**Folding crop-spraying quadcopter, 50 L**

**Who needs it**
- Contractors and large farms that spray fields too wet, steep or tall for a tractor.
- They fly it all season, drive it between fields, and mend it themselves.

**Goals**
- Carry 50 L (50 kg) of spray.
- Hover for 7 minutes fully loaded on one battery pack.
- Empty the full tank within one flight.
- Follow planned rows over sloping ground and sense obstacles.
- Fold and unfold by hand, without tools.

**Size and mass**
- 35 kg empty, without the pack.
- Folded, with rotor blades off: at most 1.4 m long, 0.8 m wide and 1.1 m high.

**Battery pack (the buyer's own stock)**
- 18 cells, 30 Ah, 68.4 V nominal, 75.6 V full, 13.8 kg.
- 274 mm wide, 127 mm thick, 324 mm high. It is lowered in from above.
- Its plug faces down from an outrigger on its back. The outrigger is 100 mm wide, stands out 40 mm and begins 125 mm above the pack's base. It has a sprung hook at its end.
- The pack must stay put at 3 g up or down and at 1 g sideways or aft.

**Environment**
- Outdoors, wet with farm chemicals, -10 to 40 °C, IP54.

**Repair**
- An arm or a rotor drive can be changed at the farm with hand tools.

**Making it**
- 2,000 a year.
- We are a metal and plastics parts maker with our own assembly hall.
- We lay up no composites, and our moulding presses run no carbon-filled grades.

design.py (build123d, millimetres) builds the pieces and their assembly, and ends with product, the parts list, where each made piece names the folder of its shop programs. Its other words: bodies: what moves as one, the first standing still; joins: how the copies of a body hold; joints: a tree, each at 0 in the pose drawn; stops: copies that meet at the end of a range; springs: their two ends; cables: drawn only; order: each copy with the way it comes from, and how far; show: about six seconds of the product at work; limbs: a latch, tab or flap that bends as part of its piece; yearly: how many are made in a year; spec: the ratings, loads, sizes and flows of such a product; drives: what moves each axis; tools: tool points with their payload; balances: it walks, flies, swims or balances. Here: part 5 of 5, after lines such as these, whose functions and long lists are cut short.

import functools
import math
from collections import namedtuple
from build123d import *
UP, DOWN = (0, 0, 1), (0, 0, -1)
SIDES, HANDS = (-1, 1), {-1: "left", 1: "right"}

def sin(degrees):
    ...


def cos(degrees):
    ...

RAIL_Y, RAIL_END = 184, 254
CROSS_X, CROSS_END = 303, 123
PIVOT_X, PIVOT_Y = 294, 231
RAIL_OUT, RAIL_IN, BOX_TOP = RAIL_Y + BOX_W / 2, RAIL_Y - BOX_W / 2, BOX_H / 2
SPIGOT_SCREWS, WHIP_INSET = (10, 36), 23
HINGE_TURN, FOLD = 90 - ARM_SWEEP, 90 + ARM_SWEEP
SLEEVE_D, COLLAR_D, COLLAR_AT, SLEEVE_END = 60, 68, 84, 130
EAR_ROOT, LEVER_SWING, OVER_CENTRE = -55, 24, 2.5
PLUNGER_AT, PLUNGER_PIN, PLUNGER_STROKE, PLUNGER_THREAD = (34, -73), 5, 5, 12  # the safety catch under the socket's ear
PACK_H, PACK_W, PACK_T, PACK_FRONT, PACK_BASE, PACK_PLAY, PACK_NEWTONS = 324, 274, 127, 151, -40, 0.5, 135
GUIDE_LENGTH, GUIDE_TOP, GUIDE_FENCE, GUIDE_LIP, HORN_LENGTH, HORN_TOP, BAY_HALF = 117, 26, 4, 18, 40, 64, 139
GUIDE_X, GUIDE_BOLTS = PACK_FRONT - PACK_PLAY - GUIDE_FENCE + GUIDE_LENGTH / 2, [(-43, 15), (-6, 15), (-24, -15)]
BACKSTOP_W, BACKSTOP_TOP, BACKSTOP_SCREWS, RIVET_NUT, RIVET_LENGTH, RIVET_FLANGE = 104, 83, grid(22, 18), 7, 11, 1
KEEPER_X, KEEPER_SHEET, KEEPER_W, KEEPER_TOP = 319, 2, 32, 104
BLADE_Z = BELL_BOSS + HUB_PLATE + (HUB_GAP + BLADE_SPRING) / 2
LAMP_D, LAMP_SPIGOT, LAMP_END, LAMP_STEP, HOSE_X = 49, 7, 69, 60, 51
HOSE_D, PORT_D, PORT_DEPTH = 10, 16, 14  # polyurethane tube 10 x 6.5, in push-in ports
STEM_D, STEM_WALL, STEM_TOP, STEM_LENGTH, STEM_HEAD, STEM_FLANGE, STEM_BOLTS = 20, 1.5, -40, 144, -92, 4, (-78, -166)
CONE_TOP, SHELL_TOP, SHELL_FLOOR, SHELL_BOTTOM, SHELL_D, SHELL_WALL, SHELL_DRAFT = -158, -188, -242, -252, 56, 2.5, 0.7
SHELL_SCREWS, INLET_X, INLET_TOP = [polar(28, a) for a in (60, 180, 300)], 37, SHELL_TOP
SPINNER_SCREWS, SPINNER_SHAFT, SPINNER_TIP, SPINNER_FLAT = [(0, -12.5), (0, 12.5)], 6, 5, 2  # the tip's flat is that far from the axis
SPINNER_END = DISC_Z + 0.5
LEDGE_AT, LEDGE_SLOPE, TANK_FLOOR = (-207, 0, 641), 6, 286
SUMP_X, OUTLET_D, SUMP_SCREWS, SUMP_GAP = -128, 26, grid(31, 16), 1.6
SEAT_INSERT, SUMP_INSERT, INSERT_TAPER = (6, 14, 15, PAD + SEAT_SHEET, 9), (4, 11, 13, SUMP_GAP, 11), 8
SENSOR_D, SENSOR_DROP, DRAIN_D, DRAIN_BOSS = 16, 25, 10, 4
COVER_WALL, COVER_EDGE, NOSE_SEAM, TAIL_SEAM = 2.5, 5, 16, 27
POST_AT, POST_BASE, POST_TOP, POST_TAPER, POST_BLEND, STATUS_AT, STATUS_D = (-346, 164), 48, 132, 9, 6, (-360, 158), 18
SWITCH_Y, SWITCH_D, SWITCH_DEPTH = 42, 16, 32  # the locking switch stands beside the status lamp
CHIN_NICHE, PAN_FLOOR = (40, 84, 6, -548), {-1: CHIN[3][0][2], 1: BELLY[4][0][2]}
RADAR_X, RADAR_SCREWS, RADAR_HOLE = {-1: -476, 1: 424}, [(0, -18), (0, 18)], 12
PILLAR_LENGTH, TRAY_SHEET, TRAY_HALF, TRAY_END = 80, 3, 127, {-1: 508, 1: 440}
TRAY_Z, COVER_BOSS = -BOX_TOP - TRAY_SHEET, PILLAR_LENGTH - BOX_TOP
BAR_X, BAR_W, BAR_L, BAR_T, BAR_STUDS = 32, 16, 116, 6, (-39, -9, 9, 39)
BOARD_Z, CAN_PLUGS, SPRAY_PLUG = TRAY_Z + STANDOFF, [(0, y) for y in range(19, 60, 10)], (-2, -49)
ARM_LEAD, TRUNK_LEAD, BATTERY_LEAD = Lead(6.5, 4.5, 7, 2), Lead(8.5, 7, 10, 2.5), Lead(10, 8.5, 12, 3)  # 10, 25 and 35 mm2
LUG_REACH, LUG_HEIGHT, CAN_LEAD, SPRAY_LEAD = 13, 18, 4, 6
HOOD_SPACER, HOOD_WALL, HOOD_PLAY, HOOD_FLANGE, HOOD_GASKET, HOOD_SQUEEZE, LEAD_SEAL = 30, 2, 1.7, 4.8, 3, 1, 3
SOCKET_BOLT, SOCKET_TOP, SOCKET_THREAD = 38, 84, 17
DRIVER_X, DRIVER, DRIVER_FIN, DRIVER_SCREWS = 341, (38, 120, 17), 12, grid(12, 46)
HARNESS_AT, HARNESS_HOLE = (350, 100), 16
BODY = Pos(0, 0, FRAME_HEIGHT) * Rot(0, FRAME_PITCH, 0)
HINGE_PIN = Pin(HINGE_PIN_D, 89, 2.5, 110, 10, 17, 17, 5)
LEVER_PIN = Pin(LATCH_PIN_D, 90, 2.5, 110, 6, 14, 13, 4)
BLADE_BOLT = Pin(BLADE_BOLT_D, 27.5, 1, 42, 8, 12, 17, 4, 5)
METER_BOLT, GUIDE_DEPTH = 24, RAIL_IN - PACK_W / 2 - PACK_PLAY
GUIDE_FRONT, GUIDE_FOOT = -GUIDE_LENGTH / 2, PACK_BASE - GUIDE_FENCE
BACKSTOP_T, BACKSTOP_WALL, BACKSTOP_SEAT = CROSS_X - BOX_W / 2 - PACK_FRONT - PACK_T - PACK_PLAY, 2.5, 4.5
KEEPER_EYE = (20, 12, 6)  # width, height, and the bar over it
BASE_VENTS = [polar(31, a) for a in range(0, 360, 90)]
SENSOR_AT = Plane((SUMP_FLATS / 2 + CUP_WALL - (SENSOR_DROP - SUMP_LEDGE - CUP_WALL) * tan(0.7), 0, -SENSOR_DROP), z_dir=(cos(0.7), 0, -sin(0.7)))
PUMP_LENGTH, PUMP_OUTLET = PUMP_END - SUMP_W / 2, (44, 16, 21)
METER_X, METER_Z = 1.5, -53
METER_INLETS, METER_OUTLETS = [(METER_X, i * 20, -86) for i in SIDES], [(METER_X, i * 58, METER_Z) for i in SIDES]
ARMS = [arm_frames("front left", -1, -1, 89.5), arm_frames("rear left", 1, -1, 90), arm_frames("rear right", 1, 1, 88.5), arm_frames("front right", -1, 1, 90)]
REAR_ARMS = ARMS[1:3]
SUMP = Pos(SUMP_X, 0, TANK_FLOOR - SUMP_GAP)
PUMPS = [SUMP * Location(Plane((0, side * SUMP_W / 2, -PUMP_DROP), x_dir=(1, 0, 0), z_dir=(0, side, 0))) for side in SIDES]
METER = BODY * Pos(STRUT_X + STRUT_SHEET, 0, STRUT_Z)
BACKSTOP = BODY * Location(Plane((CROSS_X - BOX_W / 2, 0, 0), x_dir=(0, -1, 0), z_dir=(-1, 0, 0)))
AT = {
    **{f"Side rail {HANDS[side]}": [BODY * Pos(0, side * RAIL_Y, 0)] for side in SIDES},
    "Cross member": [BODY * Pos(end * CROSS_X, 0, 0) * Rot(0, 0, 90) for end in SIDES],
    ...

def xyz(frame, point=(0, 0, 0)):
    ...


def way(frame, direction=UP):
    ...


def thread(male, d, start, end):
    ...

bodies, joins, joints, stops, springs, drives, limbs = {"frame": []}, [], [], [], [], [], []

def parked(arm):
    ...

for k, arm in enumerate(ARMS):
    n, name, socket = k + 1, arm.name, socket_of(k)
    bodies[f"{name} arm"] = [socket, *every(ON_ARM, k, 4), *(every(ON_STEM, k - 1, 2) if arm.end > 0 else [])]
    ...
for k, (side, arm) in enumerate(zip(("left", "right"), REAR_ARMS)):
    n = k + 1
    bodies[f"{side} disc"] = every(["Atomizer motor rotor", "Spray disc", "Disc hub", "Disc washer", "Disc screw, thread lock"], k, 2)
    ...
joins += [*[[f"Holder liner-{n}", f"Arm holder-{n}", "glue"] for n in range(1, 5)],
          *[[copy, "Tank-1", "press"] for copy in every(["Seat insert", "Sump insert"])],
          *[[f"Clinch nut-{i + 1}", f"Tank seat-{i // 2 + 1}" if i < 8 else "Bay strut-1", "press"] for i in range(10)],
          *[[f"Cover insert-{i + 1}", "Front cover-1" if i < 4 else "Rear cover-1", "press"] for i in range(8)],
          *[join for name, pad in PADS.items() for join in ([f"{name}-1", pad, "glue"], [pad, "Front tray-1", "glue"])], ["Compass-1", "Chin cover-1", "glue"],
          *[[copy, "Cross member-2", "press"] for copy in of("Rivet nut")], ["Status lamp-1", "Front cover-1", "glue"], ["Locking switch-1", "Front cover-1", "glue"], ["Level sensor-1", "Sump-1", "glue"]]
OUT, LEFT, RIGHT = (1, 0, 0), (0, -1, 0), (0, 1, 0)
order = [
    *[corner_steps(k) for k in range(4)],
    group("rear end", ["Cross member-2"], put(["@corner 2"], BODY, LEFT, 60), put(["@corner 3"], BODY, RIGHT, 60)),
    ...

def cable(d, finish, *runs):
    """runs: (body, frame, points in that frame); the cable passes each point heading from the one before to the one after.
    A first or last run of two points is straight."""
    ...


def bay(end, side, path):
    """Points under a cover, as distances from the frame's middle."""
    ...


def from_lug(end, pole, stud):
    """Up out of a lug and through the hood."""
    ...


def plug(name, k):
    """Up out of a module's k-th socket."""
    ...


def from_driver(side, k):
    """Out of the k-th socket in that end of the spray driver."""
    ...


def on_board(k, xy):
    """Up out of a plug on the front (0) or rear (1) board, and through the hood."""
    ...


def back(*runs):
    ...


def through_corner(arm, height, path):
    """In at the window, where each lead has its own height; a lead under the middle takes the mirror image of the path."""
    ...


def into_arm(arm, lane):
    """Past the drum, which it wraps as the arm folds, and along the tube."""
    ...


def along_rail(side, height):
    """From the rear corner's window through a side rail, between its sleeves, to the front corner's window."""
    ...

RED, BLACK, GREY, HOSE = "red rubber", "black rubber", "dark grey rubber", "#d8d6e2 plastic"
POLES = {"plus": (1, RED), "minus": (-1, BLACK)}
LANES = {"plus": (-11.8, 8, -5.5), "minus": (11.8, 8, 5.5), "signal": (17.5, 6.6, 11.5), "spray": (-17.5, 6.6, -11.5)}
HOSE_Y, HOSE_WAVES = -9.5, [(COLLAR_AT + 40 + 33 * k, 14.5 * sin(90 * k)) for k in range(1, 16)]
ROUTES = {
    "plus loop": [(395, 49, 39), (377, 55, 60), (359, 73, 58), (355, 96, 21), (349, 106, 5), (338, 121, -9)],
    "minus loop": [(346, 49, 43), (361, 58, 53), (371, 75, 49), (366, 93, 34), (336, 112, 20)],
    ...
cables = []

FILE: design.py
# Supply: the 18S 30 Ah pack (68.4 V, 75.6 V full) is not drawn. It stands in the guides, its outrigger plugs onto the battery socket, and its hook
#   latches in the keeper: 215 A in a loaded hover, 510 A for seconds. Its own protection, switch and precharge make and cut the supply; the handset
#   arms and stops the motors, and the flight controller arms none while the locking switch is off.
# Main rail, 68 V, with no fuse but the pack's: socket -> 35 mm2 -> rear busbars -> 25 mm2 trunk in the left rail -> front busbars. Each ESC
#   (54 A hover, 128 A peak) hangs on two 10 mm2 leads, and drives its motor by three 6 mm2 phase leads; no brake or encoder.
# Spray rail, 68 V 17 A, behind a 25 A ceramic fuse on the rear board: the spray driver, which drives two atomizer motors (7.5 A each) and, at
#   24 V, two pumps (3.5 A each), and reads the level sensor and the flowmeter.
# Avionics rails, two of 12 V 1 A on each board, fused: one for the flight controller and the rear radar, the other for the lamps and the front radar.
#   The flight controller takes its rail from either board, and gives 5 V to both receivers and the compass;
#   the RTK receiver feeds the GNSS antennas. The signal leads carry CAN to ESCs, spray driver, battery and radars, and 12 V to lamps and radars; the
#   signal trunk lies in the right rail, and the rear radar's lead loops on from the battery socket.
# Both boards are alike; the front one's spray plug and one of its CAN plugs are spare, and lie shut in under its hood.
for arm in ARMS:
    body, end, side, u = f"{arm.name} arm", arm.end, arm.side, arm.up
    for name, (pole, finish) in POLES.items():
        cables.append(cable(ARM_LEAD.d, finish, from_lug(end, pole, side * BAR_STUDS[3]), bay(end, side, ROUTES[f"{name} loop"]), *into_arm(arm, name),
                            (body, arm.tip, [(-182, u * (5 + 4 * pole), 1 - 3 * pole), (-153, u * 3.5 * pole, 13), (-141, u * 3.5 * pole, 32),
                                             (-136, u * 4 * pole, 50)])))
    near = end * side > 0
    cables.append(cable(CAN_LEAD, GREY, on_board(end > 0, CAN_PLUGS[4 if near else 0]), bay(end, side, ROUTES[f"{'near' if near else 'far'} signal loop"]),
                        *into_arm(arm, "signal"), (body, arm.tip, [(-186, u * 2, 12), (-162, 0, 18), (-153, 0, 34), (-152, 0, 50)])))
    cables.append(cable(2.5, GREY, (body, arm.tip, [(-129, 0, 50), (-130, 0, 26), (-120, -8, 12), (-80, -15, 9), (30, -14, 8), (LAMP_STEP - 1.6, -14, 8)])))
    cables += [cable(4.5, BLACK, (body, arm.tip, [(-104, y, 45), (-86, y, 40), (-66, y, 36), (-52, y, 32.5), (-38 + x, 0.7 * y, 32),
                                                  (BASE_VENTS[2][0] + x, y / 2, 41), (-32 + x, 0.6 * y, 52), (-41, 1.6 * y, 62)]))
               for x, y in ((-1.2, -5), (2.8, 0), (-1.2, 5))]


def up_through_tray(side, k):
    """From the driver's third or fourth socket through the grommet."""
    x, y = HARNESS_AT[0] + (-3.3, 2.4)[k - 2], HARNESS_AT[1]
    return [from_driver(side, k), bay(1, side, [*ROUTES[f"{('spray', 'feed')[k - 2]} under the tray"], (x, y, TRAY_Z + 2)])]


def under_bay(side, k):
    """From the driver's first or second socket forward, under the pack."""
    return [from_driver(side, k), bay(1, side, [(320 + 7 * k, 86 + 4 * k, -50), (284, 122 + 5 * k, -74), (230, 144 + 5 * k, -78), (165, 143 + 5 * k, -82 - 6 * k)])]


def by_tank(name, side=1):
    return "frame", Pos(), [(x, side * y, z) for x, y, z in ROUTES[name]]


def into_radar(end):
    return "frame", BODY, [(RADAR_X[end], 0, PAN_FLOOR[end] + z) for z in (COVER_WALL + 1, -5)]


def from_socket(y, z):
    return "frame", BODY, [(CROSS_X + x, y, z) for x in (11, 14)]


for k, arm in enumerate(REAR_ARMS):
    body, side, u, elbow = f"{arm.name} arm", arm.side, arm.up, AT["Hose elbow"][k]
    inlet, outlet = Vector(METER_INLETS[k]), Vector(METER_OUTLETS[k])
    cables += [
        cable(HOSE_D, HOSE, ("frame", PUMPS[k], [(PUMP_OUTLET[0] + out, *PUMP_OUTLET[1:]) for out in (2 - PORT_DEPTH, 20)]), by_tank("pump hose", side),
              ("frame", METER, [inlet + (0, 0, z) for z in (-14, PORT_DEPTH - 2)])),
        cable(HOSE_D, HOSE, ("frame", METER, [outlet + (0, side * y, 0) for y in (2 - PORT_DEPTH, 14)]), ("frame", elbow, [(0, 0, 44), (0, 0, 26 - PORT_DEPTH)])),
        cable(HOSE_D, HOSE, ("frame", elbow, [(26 - PORT_DEPTH, 0, 0), (50, 0, 0)]),
              ("frame", arm.corner, [(x, y, u * z) for x, y, z in ROUTES["hose in the corner"]]),
              (body, arm.axis, [(x, HOSE_Y, u * z) for x, z in [(44, 0), (COLLAR_AT, 0), (COLLAR_AT + 40, 2), *HOSE_WAVES]]),
              (body, arm.tip, [(-125, -9 * u, -10), (-70, -3 * u, 2), (-10, 0, 12),
                               *[Vector(HOSE_X - 30, 0, -17) + Vector(sin(a), 0, cos(a)) * 30 for a in (0, 45, 90)],
                               (HOSE_X - 3, 0, -70), (INLET_X, 0, INLET_TOP + 46), (INLET_X, 0, INLET_TOP + 8)])),
        cable(4, BLACK, *up_through_tray(side, 2), bay(1, side, ROUTES["spray loop"]), *into_arm(arm, "spray"),
              (body, arm.tip, [(-150, 6 * u, -14), (-60, 0, -14), (-18, 0, -12), (-3.5, 0, -16), (0.5, 0, -28), (0, 0, -44),
                               (4.8, 0, STEM_BOLTS[0]), (4.8, 0, STEM_BOLTS[1]), (0, 0, SHELL_FLOOR + 40)])),
        cable(4, BLACK, *under_bay(side, 0), by_tank("pump", side), ("frame", PUMPS[k], [(50, 0, 80), (24, 0, 80)]))]

for name, (pole, finish) in POLES.items():
    rear, front = ([from_lug(end, pole, BAR_STUDS[1]), bay(end, -1, ROUTES[f"{name} trunk"])] for end in (1, -1))
    cables += [cable(TRUNK_LEAD.d, finish, *rear, *along_rail(-1, -4.3 * pole), *back(*front)),
               cable(BATTERY_LEAD.d, finish, from_lug(1, pole, BAR_STUDS[2]), bay(1, 1, ROUTES[f"{name} battery"]), *back(from_socket(pole * 40, 66)))]

cables += [
    cable(CAN_LEAD, GREY, on_board(1, CAN_PLUGS[3]), bay(1, 1, ROUTES["rear signal trunk"]), *along_rail(1, 4.3), bay(-1, 1, ROUTES["front signal trunk"]),
          *back(plug("Flight controller", 6))),
    cable(CAN_LEAD, GREY, from_socket(-23, 76), bay(1, 1, ROUTES["battery signal"]), *back(on_board(1, CAN_PLUGS[1]))),
    cable(CAN_LEAD, GREY, from_socket(23, 76), bay(1, 1, ROUTES["rear radar"]), into_radar(1)),
    cable(CAN_LEAD, GREY, on_board(0, CAN_PLUGS[2]), bay(-1, 1, ROUTES["front radar"]), into_radar(-1)),
    cable(CAN_LEAD, BLACK, on_board(0, CAN_PLUGS[1]), bay(-1, 1, ROUTES["controller feed"]), *back(plug("Flight controller", 3))),
    cable(3, GREY, plug("Receiver", 0), bay(-1, -1, ROUTES["receiver"]), *back(plug("Flight controller", 0))),
    cable(3, GREY, plug("RTK receiver", 2), bay(-1, 1, ROUTES["RTK receiver"]), *back(plug("Flight controller", 5))),
    cable(3, GREY, plug("Flight controller", 4), bay(-1, 1, ROUTES["compass"]), *back(plug("Compass", 0))),
    cable(3, GREY, plug("Flight controller", 1), bay(-1, 1, ROUTES["status lamp"]), ("frame", BODY, [(STATUS_AT[0], 0, STATUS_AT[1] - z) for z in (20, 13)])),
    cable(3, GREY, plug("Flight controller", 2), bay(-1, 1, ROUTES["locking switch"]),
          ("frame", BODY, [(STATUS_AT[0], SWITCH_Y, STATUS_AT[1] - SWITCH_DEPTH + z) for z in (-6, 1)])),
    cable(CAN_LEAD, GREY, on_board(1, CAN_PLUGS[2]), bay(1, 1, ROUTES["driver signal"]), *back(*up_through_tray(1, 3))),
    cable(SPRAY_LEAD, BLACK, on_board(1, SPRAY_PLUG), bay(1, -1, ROUTES["driver feed"]), *back(*up_through_tray(-1, 3))),
    *[cable(3, BLACK, plug("RTK receiver", side < 0), bay(-1, side, ROUTES[f"{HANDS[side]} antenna"]),
            bay(-1, side, [(-POST_AT[0], POST_AT[1], POST_TOP - z) for z in (52, 48)])) for side in SIDES],
    *[cable(2.5, BLACK, plug("Receiver", 1 + (arm.side > 0)), bay(-1, arm.side, ROUTES[f"{HANDS[arm.side]} whip"]),
            through_corner(arm, LANES["spray"][0], [*ROUTES["whip in the corner"], (RAIL_END - PIVOT_X - WHIP_INSET, RAIL_Y - PIVOT_Y, BOX_TOP - 9)]))
      for arm in (ARMS[0], ARMS[3])],
    cable(3, BLACK, *under_bay(-1, 1), by_tank("level sensor"), ("frame", Location(SUMP * Location(SENSOR_AT)), [(0, 0, 34), (0, 0, 6)])),
    cable(3, GREY, *under_bay(1, 1), bay(1, 1, [(146, 122, -66), (143, 90, -54)]), ("frame", METER, [(METER_X, 58, -40), (METER_X, 41, -40)])),
]

SPIN = {**{f"{arm.name} rotor": 1800 * (-1) ** k for k, arm in enumerate(ARMS)},
        **{f"{side} {part}": 3600 for side in ("left", "right") for part in ("disc", "impeller")}}
PARKED = {joint: value + SPIN.get(joint, 0) for arm in ARMS for joint, value in parked(arm).items()}

PLUNGER = "spring-loaded indexing plunger M8 with knob, 5 mm pin, 5 to 12 N, with locking patch"
SOCKET = "battery blade socket 18S, 300 A steady, 600 A for 30 s, with guide pins, blades that float 2 mm each way, CAN pins and 35 mm2 leads"
FRONT_RADAR = "sealed 24 GHz obstacle and terrain radar with pilot's camera, CAN, 12 V 4 W"


def pin_thread(pin):
    return [thread(True, pin.thread, (0, 0, -pin.length), (0, 0, pin.threaded - pin.length))]


def radar_threads(end):
    return [thread(False, 4, *[(RADAR_X[end] + x, y, PAN_FLOOR[end] - z) for z in (0, 8)]) for x, y in RADAR_SCREWS]


product = {
    "name": "Agricultural spraying quadcopter drone, 50 L",
    "yearly": 2000,
    "pieces": {
        "Side rail left": {"folder": "side_rail_left", "material": "aluminium 6063-T6", "finish": "black anodised"},
        "Side rail right": {"folder": "side_rail_right", "material": "aluminium 6063-T6", "finish": "black anodised"},
        "Cross member": {"folder": "cross_member", "material": "aluminium 6063-T6", "finish": "black anodised"},
        "Corner half A": {"folder": "corner_half_a", "material": "aluminium A380", "finish": "black paint"},
        "Corner half B": {"folder": "corner_half_b", "material": "aluminium A380", "finish": "black paint"},
        "Rail screw, thread lock": {"bought": "ISO7380 M6x10", "finish": "black zinc flake"},
        "Tray screw, thread lock": {"bought": "ISO7380 M6x12", "finish": "black zinc flake"},
        "Corner bolt": {"bought": "ISO4762 M6x110", "finish": "black zinc flake"},
        "Corner nut": {"bought": "ISO7040 M6", "finish": "black zinc flake"},
        "Latch lever": {"folder": "latch_lever", "material": "aluminium 6061-T6", "finish": "black anodised"},
        "Lever pin": {"folder": "lever_pin", "material": "stainless steel 304", "finish": "stainless steel", "threads": pin_thread(LEVER_PIN)},
        "Lever nut": {"bought": "ISO7040 M6", "finish": "black zinc flake"},
        "Lever washer": {"bought": "PTFE thrust washer 8 x 16 x 0.5", "finish": "white plastic", "material": "PTFE", "grams": 0.2},
        "Lever spring": {"folder": "lever_spring", "material": "stainless spring steel 301", "finish": "stainless steel"},
        "Latch plunger": {"bought": PLUNGER, "finish": "stainless steel", "material": "stainless steel 303", "grams": 6,
                          "threads": [thread(True, 8, (0, 0, 0), (0, 0, -PLUNGER_THREAD))]},
        "Latch plunger pin": {"bought": PLUNGER, "finish": "black plastic", "material": "stainless steel 420", "grams": 6},
        "Window grommet": {"bought": "EPDM oval cable grommet 13 x 44, for a 5 mm wall", "finish": "black rubber", "material": "rubber EPDM", "grams": 3},
        "Stop screw": {"bought": "ISO4017 M6x12", "finish": "stainless steel"},
        "Stop nut": {"bought": "ISO4035 M6", "finish": "stainless steel"},
        "Hinge pin": {"folder": "hinge_pin", "material": "stainless steel 304", "finish": "stainless steel", "threads": pin_thread(HINGE_PIN)},
        "Hinge nut": {"bought": "ISO7040 M10", "finish": "black zinc flake"},
        "Hinge drum": {"folder": "hinge_drum", "material": "PA6", "finish": "black plastic"},
        "Arm holder": {"folder": "arm_holder", "material": "PA6-GF30", "finish": "black plastic"},
        "Holder liner": {"folder": "holder_liner", "material": "rubber EPDM", "finish": "black rubber"},
        "Rail sleeve": {"folder": "rail_sleeve", "material": "aluminium 6061-T6", "finish": "aluminium"},
        "Holder bolt": {"bought": "ISO7380 M5x45", "finish": "black zinc flake"},
        "Holder nut": {"bought": "ISO7040 M5", "finish": "black zinc flake"},
        "Battery guide left": {"folder": "battery_guide_left", "material": "PA6-GF30", "finish": "black plastic"},
        "Battery guide right": {"folder": "battery_guide_right", "material": "PA6-GF30", "finish": "black plastic"},
        "Battery backstop": {"folder": "battery_backstop", "material": "PA6-GF30", "finish": "black plastic"},
        "Rivet nut": {"bought": "blind rivet nut M5, flat head, aluminium", "finish": "aluminium", "material": "aluminium", "grams": 0.8,
                      "threads": [thread(False, 5, (0, 0, -4), (0, 0, -RIVET_LENGTH))]},
        "Backstop screw, thread lock": {"bought": "ISO7380 M5x16", "finish": "black zinc flake"},
        "Battery keeper": {"folder": "battery_keeper", "material": "stainless steel 304", "finish": "stainless steel"},
        "Guide screw": {"bought": "TAPPING 4.8x50", "finish": "black zinc flake"},
        "Bay strut": {"folder": "bay_strut", "material": "aluminium 5052-H32", "finish": "black anodised"},
        "Clinch nut": {"bought": "CLINCH M5"},
        "Seat screw": {"bought": "ISO7380 M5x35", "finish": "black zinc flake"},
        "Landing loop": {"folder": "landing_loop", "material": "aluminium 6061-T6", "finish": "black anodised"},
        "Leg socket front left": {"folder": "leg_socket_front_left", "material": "aluminium A380", "finish": "black paint"},
        "Leg socket rear left": {"folder": "leg_socket_rear_left", "material": "aluminium A380", "finish": "black paint"},
        "Leg socket rear right": {"folder": "leg_socket_rear_right", "material": "aluminium A380", "finish": "black paint"},
        "Leg socket front right": {"folder": "leg_socket_front_right", "material": "aluminium A380", "finish": "black paint"},
        "Leg bolt": {"bought": "ISO7380 M5x45", "finish": "stainless steel"},
        "Leg nut": {"bought": "ISO7040 M5", "finish": "stainless steel"},
        "Foot": {"folder": "foot", "material": "rubber EPDM", "finish": "black rubber"},
        "Front tee": {"folder": "front_tee", "material": "PA6-GF30", "finish": "black plastic"},
        "Rear tee": {"folder": "rear_tee", "material": "PA6-GF30", "finish": "black plastic"},
        "Tee cap": {"folder": "tee_cap", "material": "PA6-GF30", "finish": "black plastic"},
        "Tee screw": {"bought": "ISO7380 M4x16", "finish": "stainless steel"},
        "Tee nut": {"bought": "ISO10511 M4", "finish": "stainless steel"},
        "Front cross tube": {"folder": "front_cross_tube", "material": "aluminium 6061-T6", "finish": "black anodised"},
        "Rear cross tube": {"folder": "rear_cross_tube", "material": "aluminium 6061-T6", "finish": "black anodised"},
        "Cross tube bolt": {"bought": "ISO7380 M4x35", "finish": "stainless steel"},
        "Cross tube nut": {"bought": "ISO10511 M4", "finish": "stainless steel"},

        "Arm socket left": {"folder": "arm_socket_left", "material": "aluminium 6061-T6", "finish": "black anodised"},
        "Arm socket right": {"folder": "arm_socket_right", "material": "aluminium 6061-T6", "finish": "black anodised"},
        "Hinge bush": {"bought": "flanged bronze bush 12 x 15 x 14", "finish": "bronze", "material": "phosphor bronze", "grams": 10},
        "Catch pin": {"bought": "ISO2338 8x40"},
        "Arm tube": {"bought": "carbon fibre tube 50 x 46 x 783, 3K twill", "finish": "#3b3a44 plastic", "material": "carbon fibre composite", "grams": 355},
        "Bolt guard": {"folder": "bolt_guard", "material": "acetal (POM)", "finish": "black plastic"},
        "Tube bolt": {"bought": "ISO4762 M5x80", "finish": "black zinc flake"},
        "Tube nut": {"bought": "ISO7040 M5", "finish": "black zinc flake"},
        "Motor mount": {"folder": "motor_mount", "material": "aluminium A380", "finish": "black paint"},
        "Mount cap": {"folder": "mount_cap", "material": "aluminium A380", "finish": "black paint"},
        "Mount screw": {"bought": "ISO4762 M5x55", "finish": "black zinc flake"},
        "Mount dowel": {"bought": "ISO2338 5x14"},
        "Slot grommet": {"bought": "EPDM oval cable grommet 17 x 37, for a 2 mm wall", "finish": "black rubber", "material": "rubber EPDM", "grams": 1},
        "Motor base": {"folder": "motor_base", "material": "aluminium A380", "finish": "black paint"},
        "Motor grommet": {"bought": "EPDM push-in cable bush 10 x 13", "finish": "black rubber", "material": "rubber EPDM", "grams": 1},
        "Motor stator": {"bought": "frameless brushless outrunner motor 111 x 22, 60 rpm/V, 18S, 7 kW", "finish": "copper", "material": "steel and copper",
                         "grams": 860},
        "Motor magnet ring": {"bought": "frameless brushless outrunner motor 111 x 22, 60 rpm/V, 18S, 7 kW", "finish": "black paint", "material": "steel",
                              "grams": 320},
        "Bearing outer ring": {"bought": "BEARING 6002"},
        "Bearing inner ring": {"bought": "BEARING 6002"},
        "Bearing spacer": {"folder": "bearing_spacer", "material": "aluminium 6061-T6", "finish": "aluminium"},
        "Shaft spacer": {"folder": "shaft_spacer", "material": "aluminium 6061-T6", "finish": "aluminium"},
        "Motor bell": {"folder": "motor_bell", "material": "aluminium A380", "finish": "black paint"},
        "Motor shaft": {"folder": "motor_shaft", "material": "stainless steel 303", "finish": "stainless steel"},
        "Rim screw, thread lock": {"bought": "ISO7380 M3x6", "finish": "stainless steel"},
        "Shaft washer": {"bought": "large washer ISO 7093 M6, stainless", "finish": "stainless steel", "material": "stainless steel 304", "grams": 3},
        "Shaft screw, thread lock": {"bought": "ISO7380 M6x12", "finish": "black zinc flake"},
        "Hub plate": {"folder": "hub_plate", "material": "aluminium 6061-T6", "finish": "black anodised"},
        "Hub spacer": {"folder": "hub_spacer", "material": "aluminium A380", "finish": "black paint"},
        "Hub screw, thread lock": {"bought": "ISO7380 M5x40", "finish": "black zinc flake"},
        "Blade CCW": {"folder": "blade_ccw", "material": "PA6-GF30", "finish": "#26262a plastic"},
        "Blade CW": {"folder": "blade_cw", "material": "PA6-GF30", "finish": "#26262a plastic"},
        "Blade spar CCW": {"folder": "blade_spar_ccw", "material": "PA6-GF30", "finish": "#26262a plastic"},
        "Blade spar CW": {"folder": "blade_spar_cw", "material": "PA6-GF30", "finish": "#26262a plastic"},
        "Blade sleeve": {"folder": "blade_sleeve", "material": "stainless steel 304", "finish": "stainless steel"},
        "Blade washer": {"bought": "PTFE thrust washer 14 x 32 x 1", "finish": "black plastic", "material": "PTFE", "grams": 1.4},
        "Blade wave spring": {"bought": "wave spring washer 14.5 x 28, stainless, 2 mm free, 100 N at 1 mm", "finish": "stainless steel",
                              "material": "stainless spring steel 301", "grams": 1.4},
        "Blade bolt": {"folder": "blade_bolt", "material": "stainless steel 304", "finish": "blackened steel", "threads": pin_thread(BLADE_BOLT)},
        "Blade nut washer": {"bought": "ISO7089 M8", "finish": "stainless steel"},
        "Blade nut": {"bought": "ISO7040 M8", "finish": "black zinc flake"},
        "ESC base": {"folder": "esc_base", "material": "aluminium A380", "finish": "black paint"},
        "ESC cover": {"folder": "esc_cover", "material": "aluminium A380", "finish": "black paint"},
        "ESC clamp": {"folder": "esc_clamp", "material": "aluminium A380", "finish": "black paint"},
        "ESC board": {"bought": "FOC speed controller board 18S, 100 V 150 A, CAN", "finish": "green plastic", "material": "FR4", "grams": 110},
        "ESC potting": {"bought": "two-part silicone potting compound", "finish": "dark grey rubber", "material": "silicone", "grams": 70},
        "ESC screw": {"bought": "ISO4762 M4x45", "finish": "black zinc flake"},
        "Lamp ring": {"folder": "lamp_ring", "material": "ASA", "finish": "black plastic"},
        "Lamp lens": {"folder": "lamp_lens", "material": "PC", "finish": "clear"},
        "Lamp board": {"bought": "LED navigation lamp disc 38 mm, 12 V 2 W", "finish": "white plastic", "material": "aluminium", "grams": 8},
        "Stem head": {"folder": "stem_head", "material": "PA6-GF30", "finish": "black plastic"},
        "Stem": {"folder": "stem", "material": "aluminium 6061-T6", "finish": "black anodised"},
        "Stem grommet": {"bought": "EPDM push-in cable bush 6.5 x 10", "finish": "black rubber", "material": "rubber EPDM", "grams": 0.5},
        "Stem screw": {"bought": "ISO4762 M4x12", "finish": "black zinc flake"},
        "Stem bolt": {"bought": "ISO4762 M3x35", "finish": "black zinc flake"},
        "Stem nut": {"bought": "ISO10511 M3", "finish": "black zinc flake"},
        "Atomizer cap": {"folder": "atomizer_cap", "material": "PA6-GF30", "finish": "black plastic"},
        "Atomizer shell": {"folder": "atomizer_shell", "material": "aluminium A380", "finish": "black paint"},
        "Atomizer floor": {"folder": "atomizer_floor", "material": "PA6-GF30", "finish": "black plastic"},
        "Atomizer cap screw": {"bought": "ISO7380 M3x10", "finish": "black zinc flake"},
        "Atomizer motor": {"bought": "sealed brushless atomizer motor 42 x 40, 18S 500 W, 15000 rpm", "finish": "aluminium", "material": "steel", "grams": 150,
                           "threads": [thread(False, 3, (*xy, SHELL_FLOOR), (*xy, SHELL_FLOOR + 7)) for xy in SPINNER_SCREWS]},
        "Atomizer motor rotor": {"bought": "sealed brushless atomizer motor 42 x 40, 18S 500 W, 15000 rpm", "finish": "stainless steel",
                                 "material": "stainless steel 420", "grams": 70, "threads": [thread(False, 3, (0, 0, SPINNER_END), (0, 0, SPINNER_END + 9))]},
        "Atomizer motor screw": {"bought": "ISO7380 M3x16", "finish": "stainless steel"},
        "Shaft seal": {"bought": "FKM rotary lip seal 6 x 10 x 2", "finish": "black rubber", "material": "rubber FKM", "grams": 0.2},
        "Spray disc": {"folder": "spray_disc", "material": "acetal (POM)", "finish": "#55535f plastic"},
        "Disc hub": {"folder": "disc_hub", "material": "stainless steel 303", "finish": "stainless steel"},
        "Disc washer": {"bought": "ISO7089 M3", "finish": "stainless steel"},
        "Disc screw, thread lock": {"bought": "ISO7380 M3x8", "finish": "stainless steel"},
        "Anti-drip valve": {"bought": "anti-drip check valve M10 with 10 mm push-in fitting", "finish": "black plastic", "material": "PP", "grams": 8,
                            "threads": [thread(True, 10, (0, 0, 0), (0, 0, -8))]},
        "Tank": {"folder": "tank", "material": "HDPE", "finish": "#dcdae4 plastic"},
        "Tank seat": {"folder": "tank_seat", "material": "aluminium 5052-H32", "finish": "black anodised"},
        "Tank pad": {"folder": "tank_pad", "material": "rubber EPDM", "finish": "black rubber"},
        "Seat insert": {"bought": "tapered knurled heat-set insert M6, blind, with collar", "finish": "brass", "material": "brass C360", "grams": 14,
                        "threads": [thread(False, 6, (0, 0, -SEAT_INSERT[3]), (0, 0, SEAT_INSERT[2] - 1.5))]},
        "Sump insert": {"bought": "tapered knurled heat-set insert M4, blind, with collar", "finish": "brass", "material": "brass C360", "grams": 7,
                        "threads": [thread(False, 4, (0, 0, -SUMP_GAP), (0, 0, SUMP_INSERT[2] - 1.5))]},
        "Seat washer": {"bought": "large washer ISO 7093 M6, stainless", "finish": "stainless steel", "material": "stainless steel 304", "grams": 3},
        "Tank screw, thread lock": {"bought": "ISO7380 M6x16", "finish": "stainless steel"},
        "Lid collar": {"folder": "lid_collar", "material": "HDPE", "finish": "black plastic"},
        "Lid": {"folder": "lid", "material": "PP", "finish": "black plastic"},
        "Lid seal": {"folder": "lid_seal", "material": "foam", "finish": "black foam"},
        "Lid pin": {"bought": "grooved pin ISO 8741 4 x 45, stainless", "finish": "stainless steel", "material": "stainless steel 303", "grams": 4.4},
        "Lid vent": {"bought": "umbrella air-inlet valve with 6 mm barbed stem, 10 L/min", "finish": "light grey plastic", "material": "PP", "grams": 1},
        "Fill screen": {"bought": "fill strainer basket, 40 mesh", "finish": "white plastic", "material": "PP", "grams": 25},
        "Strainer": {"folder": "strainer", "material": "stainless steel 316", "finish": "stainless steel"},
        "Sump seal": {"bought": "ORING 41x4", "material": "rubber FKM"},
        "Sump": {"folder": "sump", "material": "PBT-GF30", "finish": "black plastic"},
        "Sump screw": {"bought": "ISO4762 M4x16", "finish": "stainless steel"},
        "Sump washer": {"bought": "ISO7089 M4", "finish": "stainless steel"},
        "Drain plug": {"bought": "drain plug M10 with FKM face seal", "finish": "black plastic", "material": "PP", "grams": 2,
                       "threads": [thread(True, DRAIN_D, (0, 0, 0), (0, 0, -8))]},
        "Pump seal": {"bought": "ORING 20x2", "material": "rubber FKM"},
        "Level sensor": {"bought": "capacitive empty-tank sensor 5 V", "finish": "black plastic", "material": "ABS", "grams": 4},
        "Pump": {"bought": "brushless motor with impeller pump head, 24 V 80 W, 10 L/min, 10 mm push-in outlet", "finish": "black plastic",
                 "material": "PP", "grams": 310},
        "Pump impeller": {"bought": "brushless motor with impeller pump head, 24 V 80 W, 10 L/min, 10 mm push-in outlet", "finish": "white plastic",
                          "material": "PP", "grams": 90},
        "Pump screw": {"bought": "ISO7380 M4x16", "finish": "stainless steel"},
        "Pump nut": {"bought": "ISO10511 M4", "finish": "stainless steel"},
        "Flowmeter": {"bought": "two-channel flowmeter 0.3 to 10 L/min, 12 V, CAN, 10 mm push-in ports", "finish": "black plastic", "material": "PP", "grams": 110,
                      "threads": [thread(False, 4, (0, i * METER_BOLT, 0), (6, i * METER_BOLT, 0)) for i in SIDES]},
        "Flowmeter screw": {"bought": "ISO7380 M4x8", "finish": "stainless steel"},
        "Hose elbow": {"bought": "push-in hose elbow 10 mm", "finish": "black plastic", "material": "PP", "grams": 14},
        "Front tray": {"folder": "front_tray", "material": "aluminium 5052-H32", "finish": "black anodised"},
        "Rear tray": {"folder": "rear_tray", "material": "aluminium 5052-H32", "finish": "black anodised"},
        "Tray stay": {"folder": "tray_stay", "material": "stainless steel 304", "finish": "stainless steel"},
        "Stay screw, thread lock": {"bought": "ISO7380 M6x12", "finish": "black zinc flake"},
        "Stay bolt": {"bought": "ISO7380 M5x12", "finish": "black zinc flake"},
        "Stay nut": {"bought": "ISO7040 M5", "finish": "black zinc flake"},
        "Board standoff": {"bought": "STANDOFF M4x12"},
        "Power board": {"folder": "power_board", "material": "FR4", "finish": "green"},
        "Board screw": {"bought": "ISO7380 M4x8", "finish": "black zinc flake"},
        "Busbar": {"folder": "busbar", "material": "copper", "finish": "tin"},
        "Hood spacer": {"bought": "hexagon spacer M4 x 30, male and female, aluminium", "finish": "aluminium", "material": "aluminium", "grams": 3.4,
                        "threads": [thread(False, 4, (0, 0, 0), (0, 0, 10)), thread(True, 4, (0, 0, HOOD_SPACER), (0, 0, HOOD_SPACER + 8))]},
        "Board hood": {"folder": "board_hood", "material": "PBT-GF30 V0", "finish": "black plastic"},
        "Hood gasket": {"folder": "hood_gasket", "material": "foam", "finish": "black foam"},
        "Front lead seal": {"folder": "front_lead_seal", "material": "rubber EPDM", "finish": "black rubber"},
        "Rear lead seal": {"folder": "rear_lead_seal", "material": "rubber EPDM", "finish": "black rubber"},
        "Cable lug": {"bought": "90 degree crimp lug 10 mm2, M6, tinned copper", "finish": "tin", "material": "copper", "grams": 7},
        "Trunk lug": {"bought": "90 degree crimp lug 25 mm2, M6, tinned copper", "finish": "tin", "material": "copper", "grams": 12},
        "Battery lug": {"bought": "90 degree crimp lug 35 mm2, M6, tinned copper", "finish": "tin", "material": "copper", "grams": 17},
        "Lug screw": {"bought": "ISO7380 M6x10", "finish": "stainless steel"},
        "Lug spring washer": {"bought": "DIN137 M6"},
        "Battery socket": {"bought": SOCKET, "finish": "black plastic", "material": "PBT-GF30 V0", "grams": 190,
                           "threads": [thread(False, 5, *[(0, i * SOCKET_BOLT, BOX_TOP + KEEPER_SHEET + z) for z in (0, SOCKET_THREAD)]) for i in SIDES]},
        "Socket blades": {"bought": SOCKET, "finish": "brass", "material": "copper", "grams": 135},
        "Socket bolt": {"bought": "ISO4762 M5x80", "finish": "black zinc flake"},
        "Socket sleeve": {"folder": "socket_sleeve", "material": "aluminium 6061-T6", "finish": "aluminium"},
        "Tray grommet": {"bought": "EPDM cable grommet 12 x 16, for 3 mm sheet", "finish": "black rubber", "material": "rubber EPDM", "grams": 1},
        "Flight controller": {"bought": "flight controller with three IMUs and two barometers, 12 V 5 W", "finish": "black plastic", "material": "aluminium",
                              "grams": 120},
        "Flight controller pad": {"folder": "flight_controller_pad", "material": "foam", "finish": "black foam"},
        "Receiver": {"bought": "2.4 GHz 12-channel receiver, 5 V", "finish": "black plastic", "material": "ABS", "grams": 14},
        "Receiver pad": {"folder": "receiver_pad", "material": "foam", "finish": "black foam"},
        "RTK receiver": {"bought": "dual-antenna RTK GNSS receiver with heading, 5 V 1 W", "finish": "black plastic", "material": "ABS", "grams": 25},
        "Compass": {"bought": "sealed three-axis compass, CAN, 5 V", "finish": "black plastic", "material": "ABS", "grams": 7},
        "Spray driver": {"bought": "sealed four-channel brushless driver 18S, 1200 W: two atomizers, two 24 V pumps", "finish": "black anodised",
                         "material": "aluminium", "grams": 185, "threads": [thread(False, 4, (*xy, 0), (*xy, -9)) for xy in DRIVER_SCREWS]},
        "Driver screw, thread lock": {"bought": "ISO7380 M4x10", "finish": "black zinc flake"},
        "GNSS antenna": {"bought": "multi-band helical GNSS antenna, 5 V", "finish": "black plastic", "material": "ABS", "grams": 20},
        "Whip antenna": {"bought": "2.4 GHz whip antenna with M6 stud", "finish": "black rubber", "material": "TPU", "grams": 18,
                         "threads": [thread(True, 6, (0, 0, 0), (0, 0, 8))]},
        "Status lamp": {"bought": "status lamp 18 mm, 12 V 0.5 W", "finish": "black plastic", "material": "PC", "grams": 6},
        "Locking switch": {"bought": "sealed two-position key switch 16 mm, key comes out in both positions", "finish": "black plastic", "material": "PC",
                           "grams": 15},
        "Front cover": {"folder": "front_cover", "material": "ASA", "finish": "#6d6b80 plastic"},
        "Rear cover": {"folder": "rear_cover", "material": "ASA", "finish": "#6d6b80 plastic"},
        "Chin cover": {"folder": "chin_cover", "material": "ASA", "finish": "#6d6b80 plastic"},
        "Belly cover": {"folder": "belly_cover", "material": "ASA", "finish": "#6d6b80 plastic"},
        "Front radar": {"bought": FRONT_RADAR, "finish": "#6d6b80 plastic", "material": "PC", "grams": 180, "threads": radar_threads(-1)},
        "Camera": {"bought": FRONT_RADAR, "finish": "black plastic", "material": "PC", "grams": 60},
        "Rear radar": {"bought": "sealed 24 GHz obstacle radar, CAN, 12 V 2 W", "finish": "black plastic", "material": "PC", "grams": 180,
                       "threads": radar_threads(1)},
        "Radar screw, nylon patch": {"bought": "ISO7380 M4x8", "finish": "stainless steel"},
        "Cover pillar": {"bought": "hexagon spacer M5 x 80, male and female, aluminium", "finish": "aluminium", "material": "aluminium", "grams": 12,
                         "threads": [thread(False, 5, (0, 0, 0), (0, 0, 12)), thread(True, 5, (0, 0, PILLAR_LENGTH), (0, 0, PILLAR_LENGTH + 7))]},
        "Cover insert": {"bought": "INSERT M5x8"},
        "Cover screw": {"bought": "ISO4762 M5x16", "finish": "black zinc flake"},
    },
    "bodies": bodies,
    "joins": joins,
    "joints": joints,
    "stops": stops,
    "springs": springs,
    "limbs": limbs,
    "drives": drives,
    "tools": [{"on": "Tank-1", "at": [-70, 0, 560], "payload_kg": 50}],
    "balances": True,
    "order": order,
    "cables": cables,
    "show": [{"move": SPIN, "seconds": 2.6, "steady": True}, {"move": {joint: value for joint, value in PARKED.items() if "latch" not in joint}, "seconds": 1},
             {"move": {f"{arm.name} latch": LEVER_SWING for arm in ARMS}, "seconds": 0.4},
             *[{"move": {f"{arm.name} fold": FOLD for arm in ARMS if arm.end == end}, "seconds": 1.2} for end in SIDES]],
    # the covers only shed spray: the IP number, an estimate, rests on the potted ESCs, the sealed units, and the gasketed hoods over the boards
    "spec": {"grams": 35000, "volts": 68.4, "watts": 15000, "run_hours": 0.117, "ip": 54, "use": "outdoor, wet", "celsius": [-10, 40], "rpm": 2400,
             "loads": [{"on": "Hub spacer-1", "newtons": 440, "way": way(ARMS[0].tip), "at": xyz(ARMS[0].rotor, (0, 0, BLADE_Z))},
                       # the pack at 3 g, down on a ledge and up on the keeper; and at 1 g, aft on the backstop and sideways on a horn
                       {"on": "Battery guide left-1", "newtons": 1.5 * PACK_NEWTONS, "way": way(BODY, DOWN),
                        "at": xyz(BODY, (GUIDE_X, GUIDE_LIP / 2 - PACK_W / 2, PACK_BASE))},
                       {"on": "Battery backstop-1", "newtons": round(PACK_NEWTONS * PACK_H / 2 / (BACKSTOP_TOP - 9 - PACK_BASE)), "way": way(BODY, OUT),
                        "at": xyz(BACKSTOP, (0, BACKSTOP_TOP - 9, BACKSTOP_T))},
                       {"on": "Battery guide right-1", "newtons": round(PACK_NEWTONS * PACK_H / 2 / (HORN_TOP - 8 - PACK_BASE)), "way": way(BODY, RIGHT),
                        "at": xyz(BODY, (GUIDE_X + GUIDE_FRONT + HORN_LENGTH / 2, RAIL_IN - GUIDE_DEPTH, HORN_TOP - 8))},
                       {"on": "Battery keeper-1", "newtons": 3 * PACK_NEWTONS, "way": way(BODY),
                        "at": xyz(BODY, (KEEPER_X + KEEPER_SHEET / 2, 0, KEEPER_TOP - KEEPER_EYE[2]))}],
             "flows": [{"of": "water", "bar": 0.05, "in": [SUMP_X, 0, TANK_FLOOR + 20],
                        "out": xyz(PUMPS[0], (PUMP_OUTLET[0] - 3, *PUMP_OUTLET[1:])), "bore": 3}]},
}
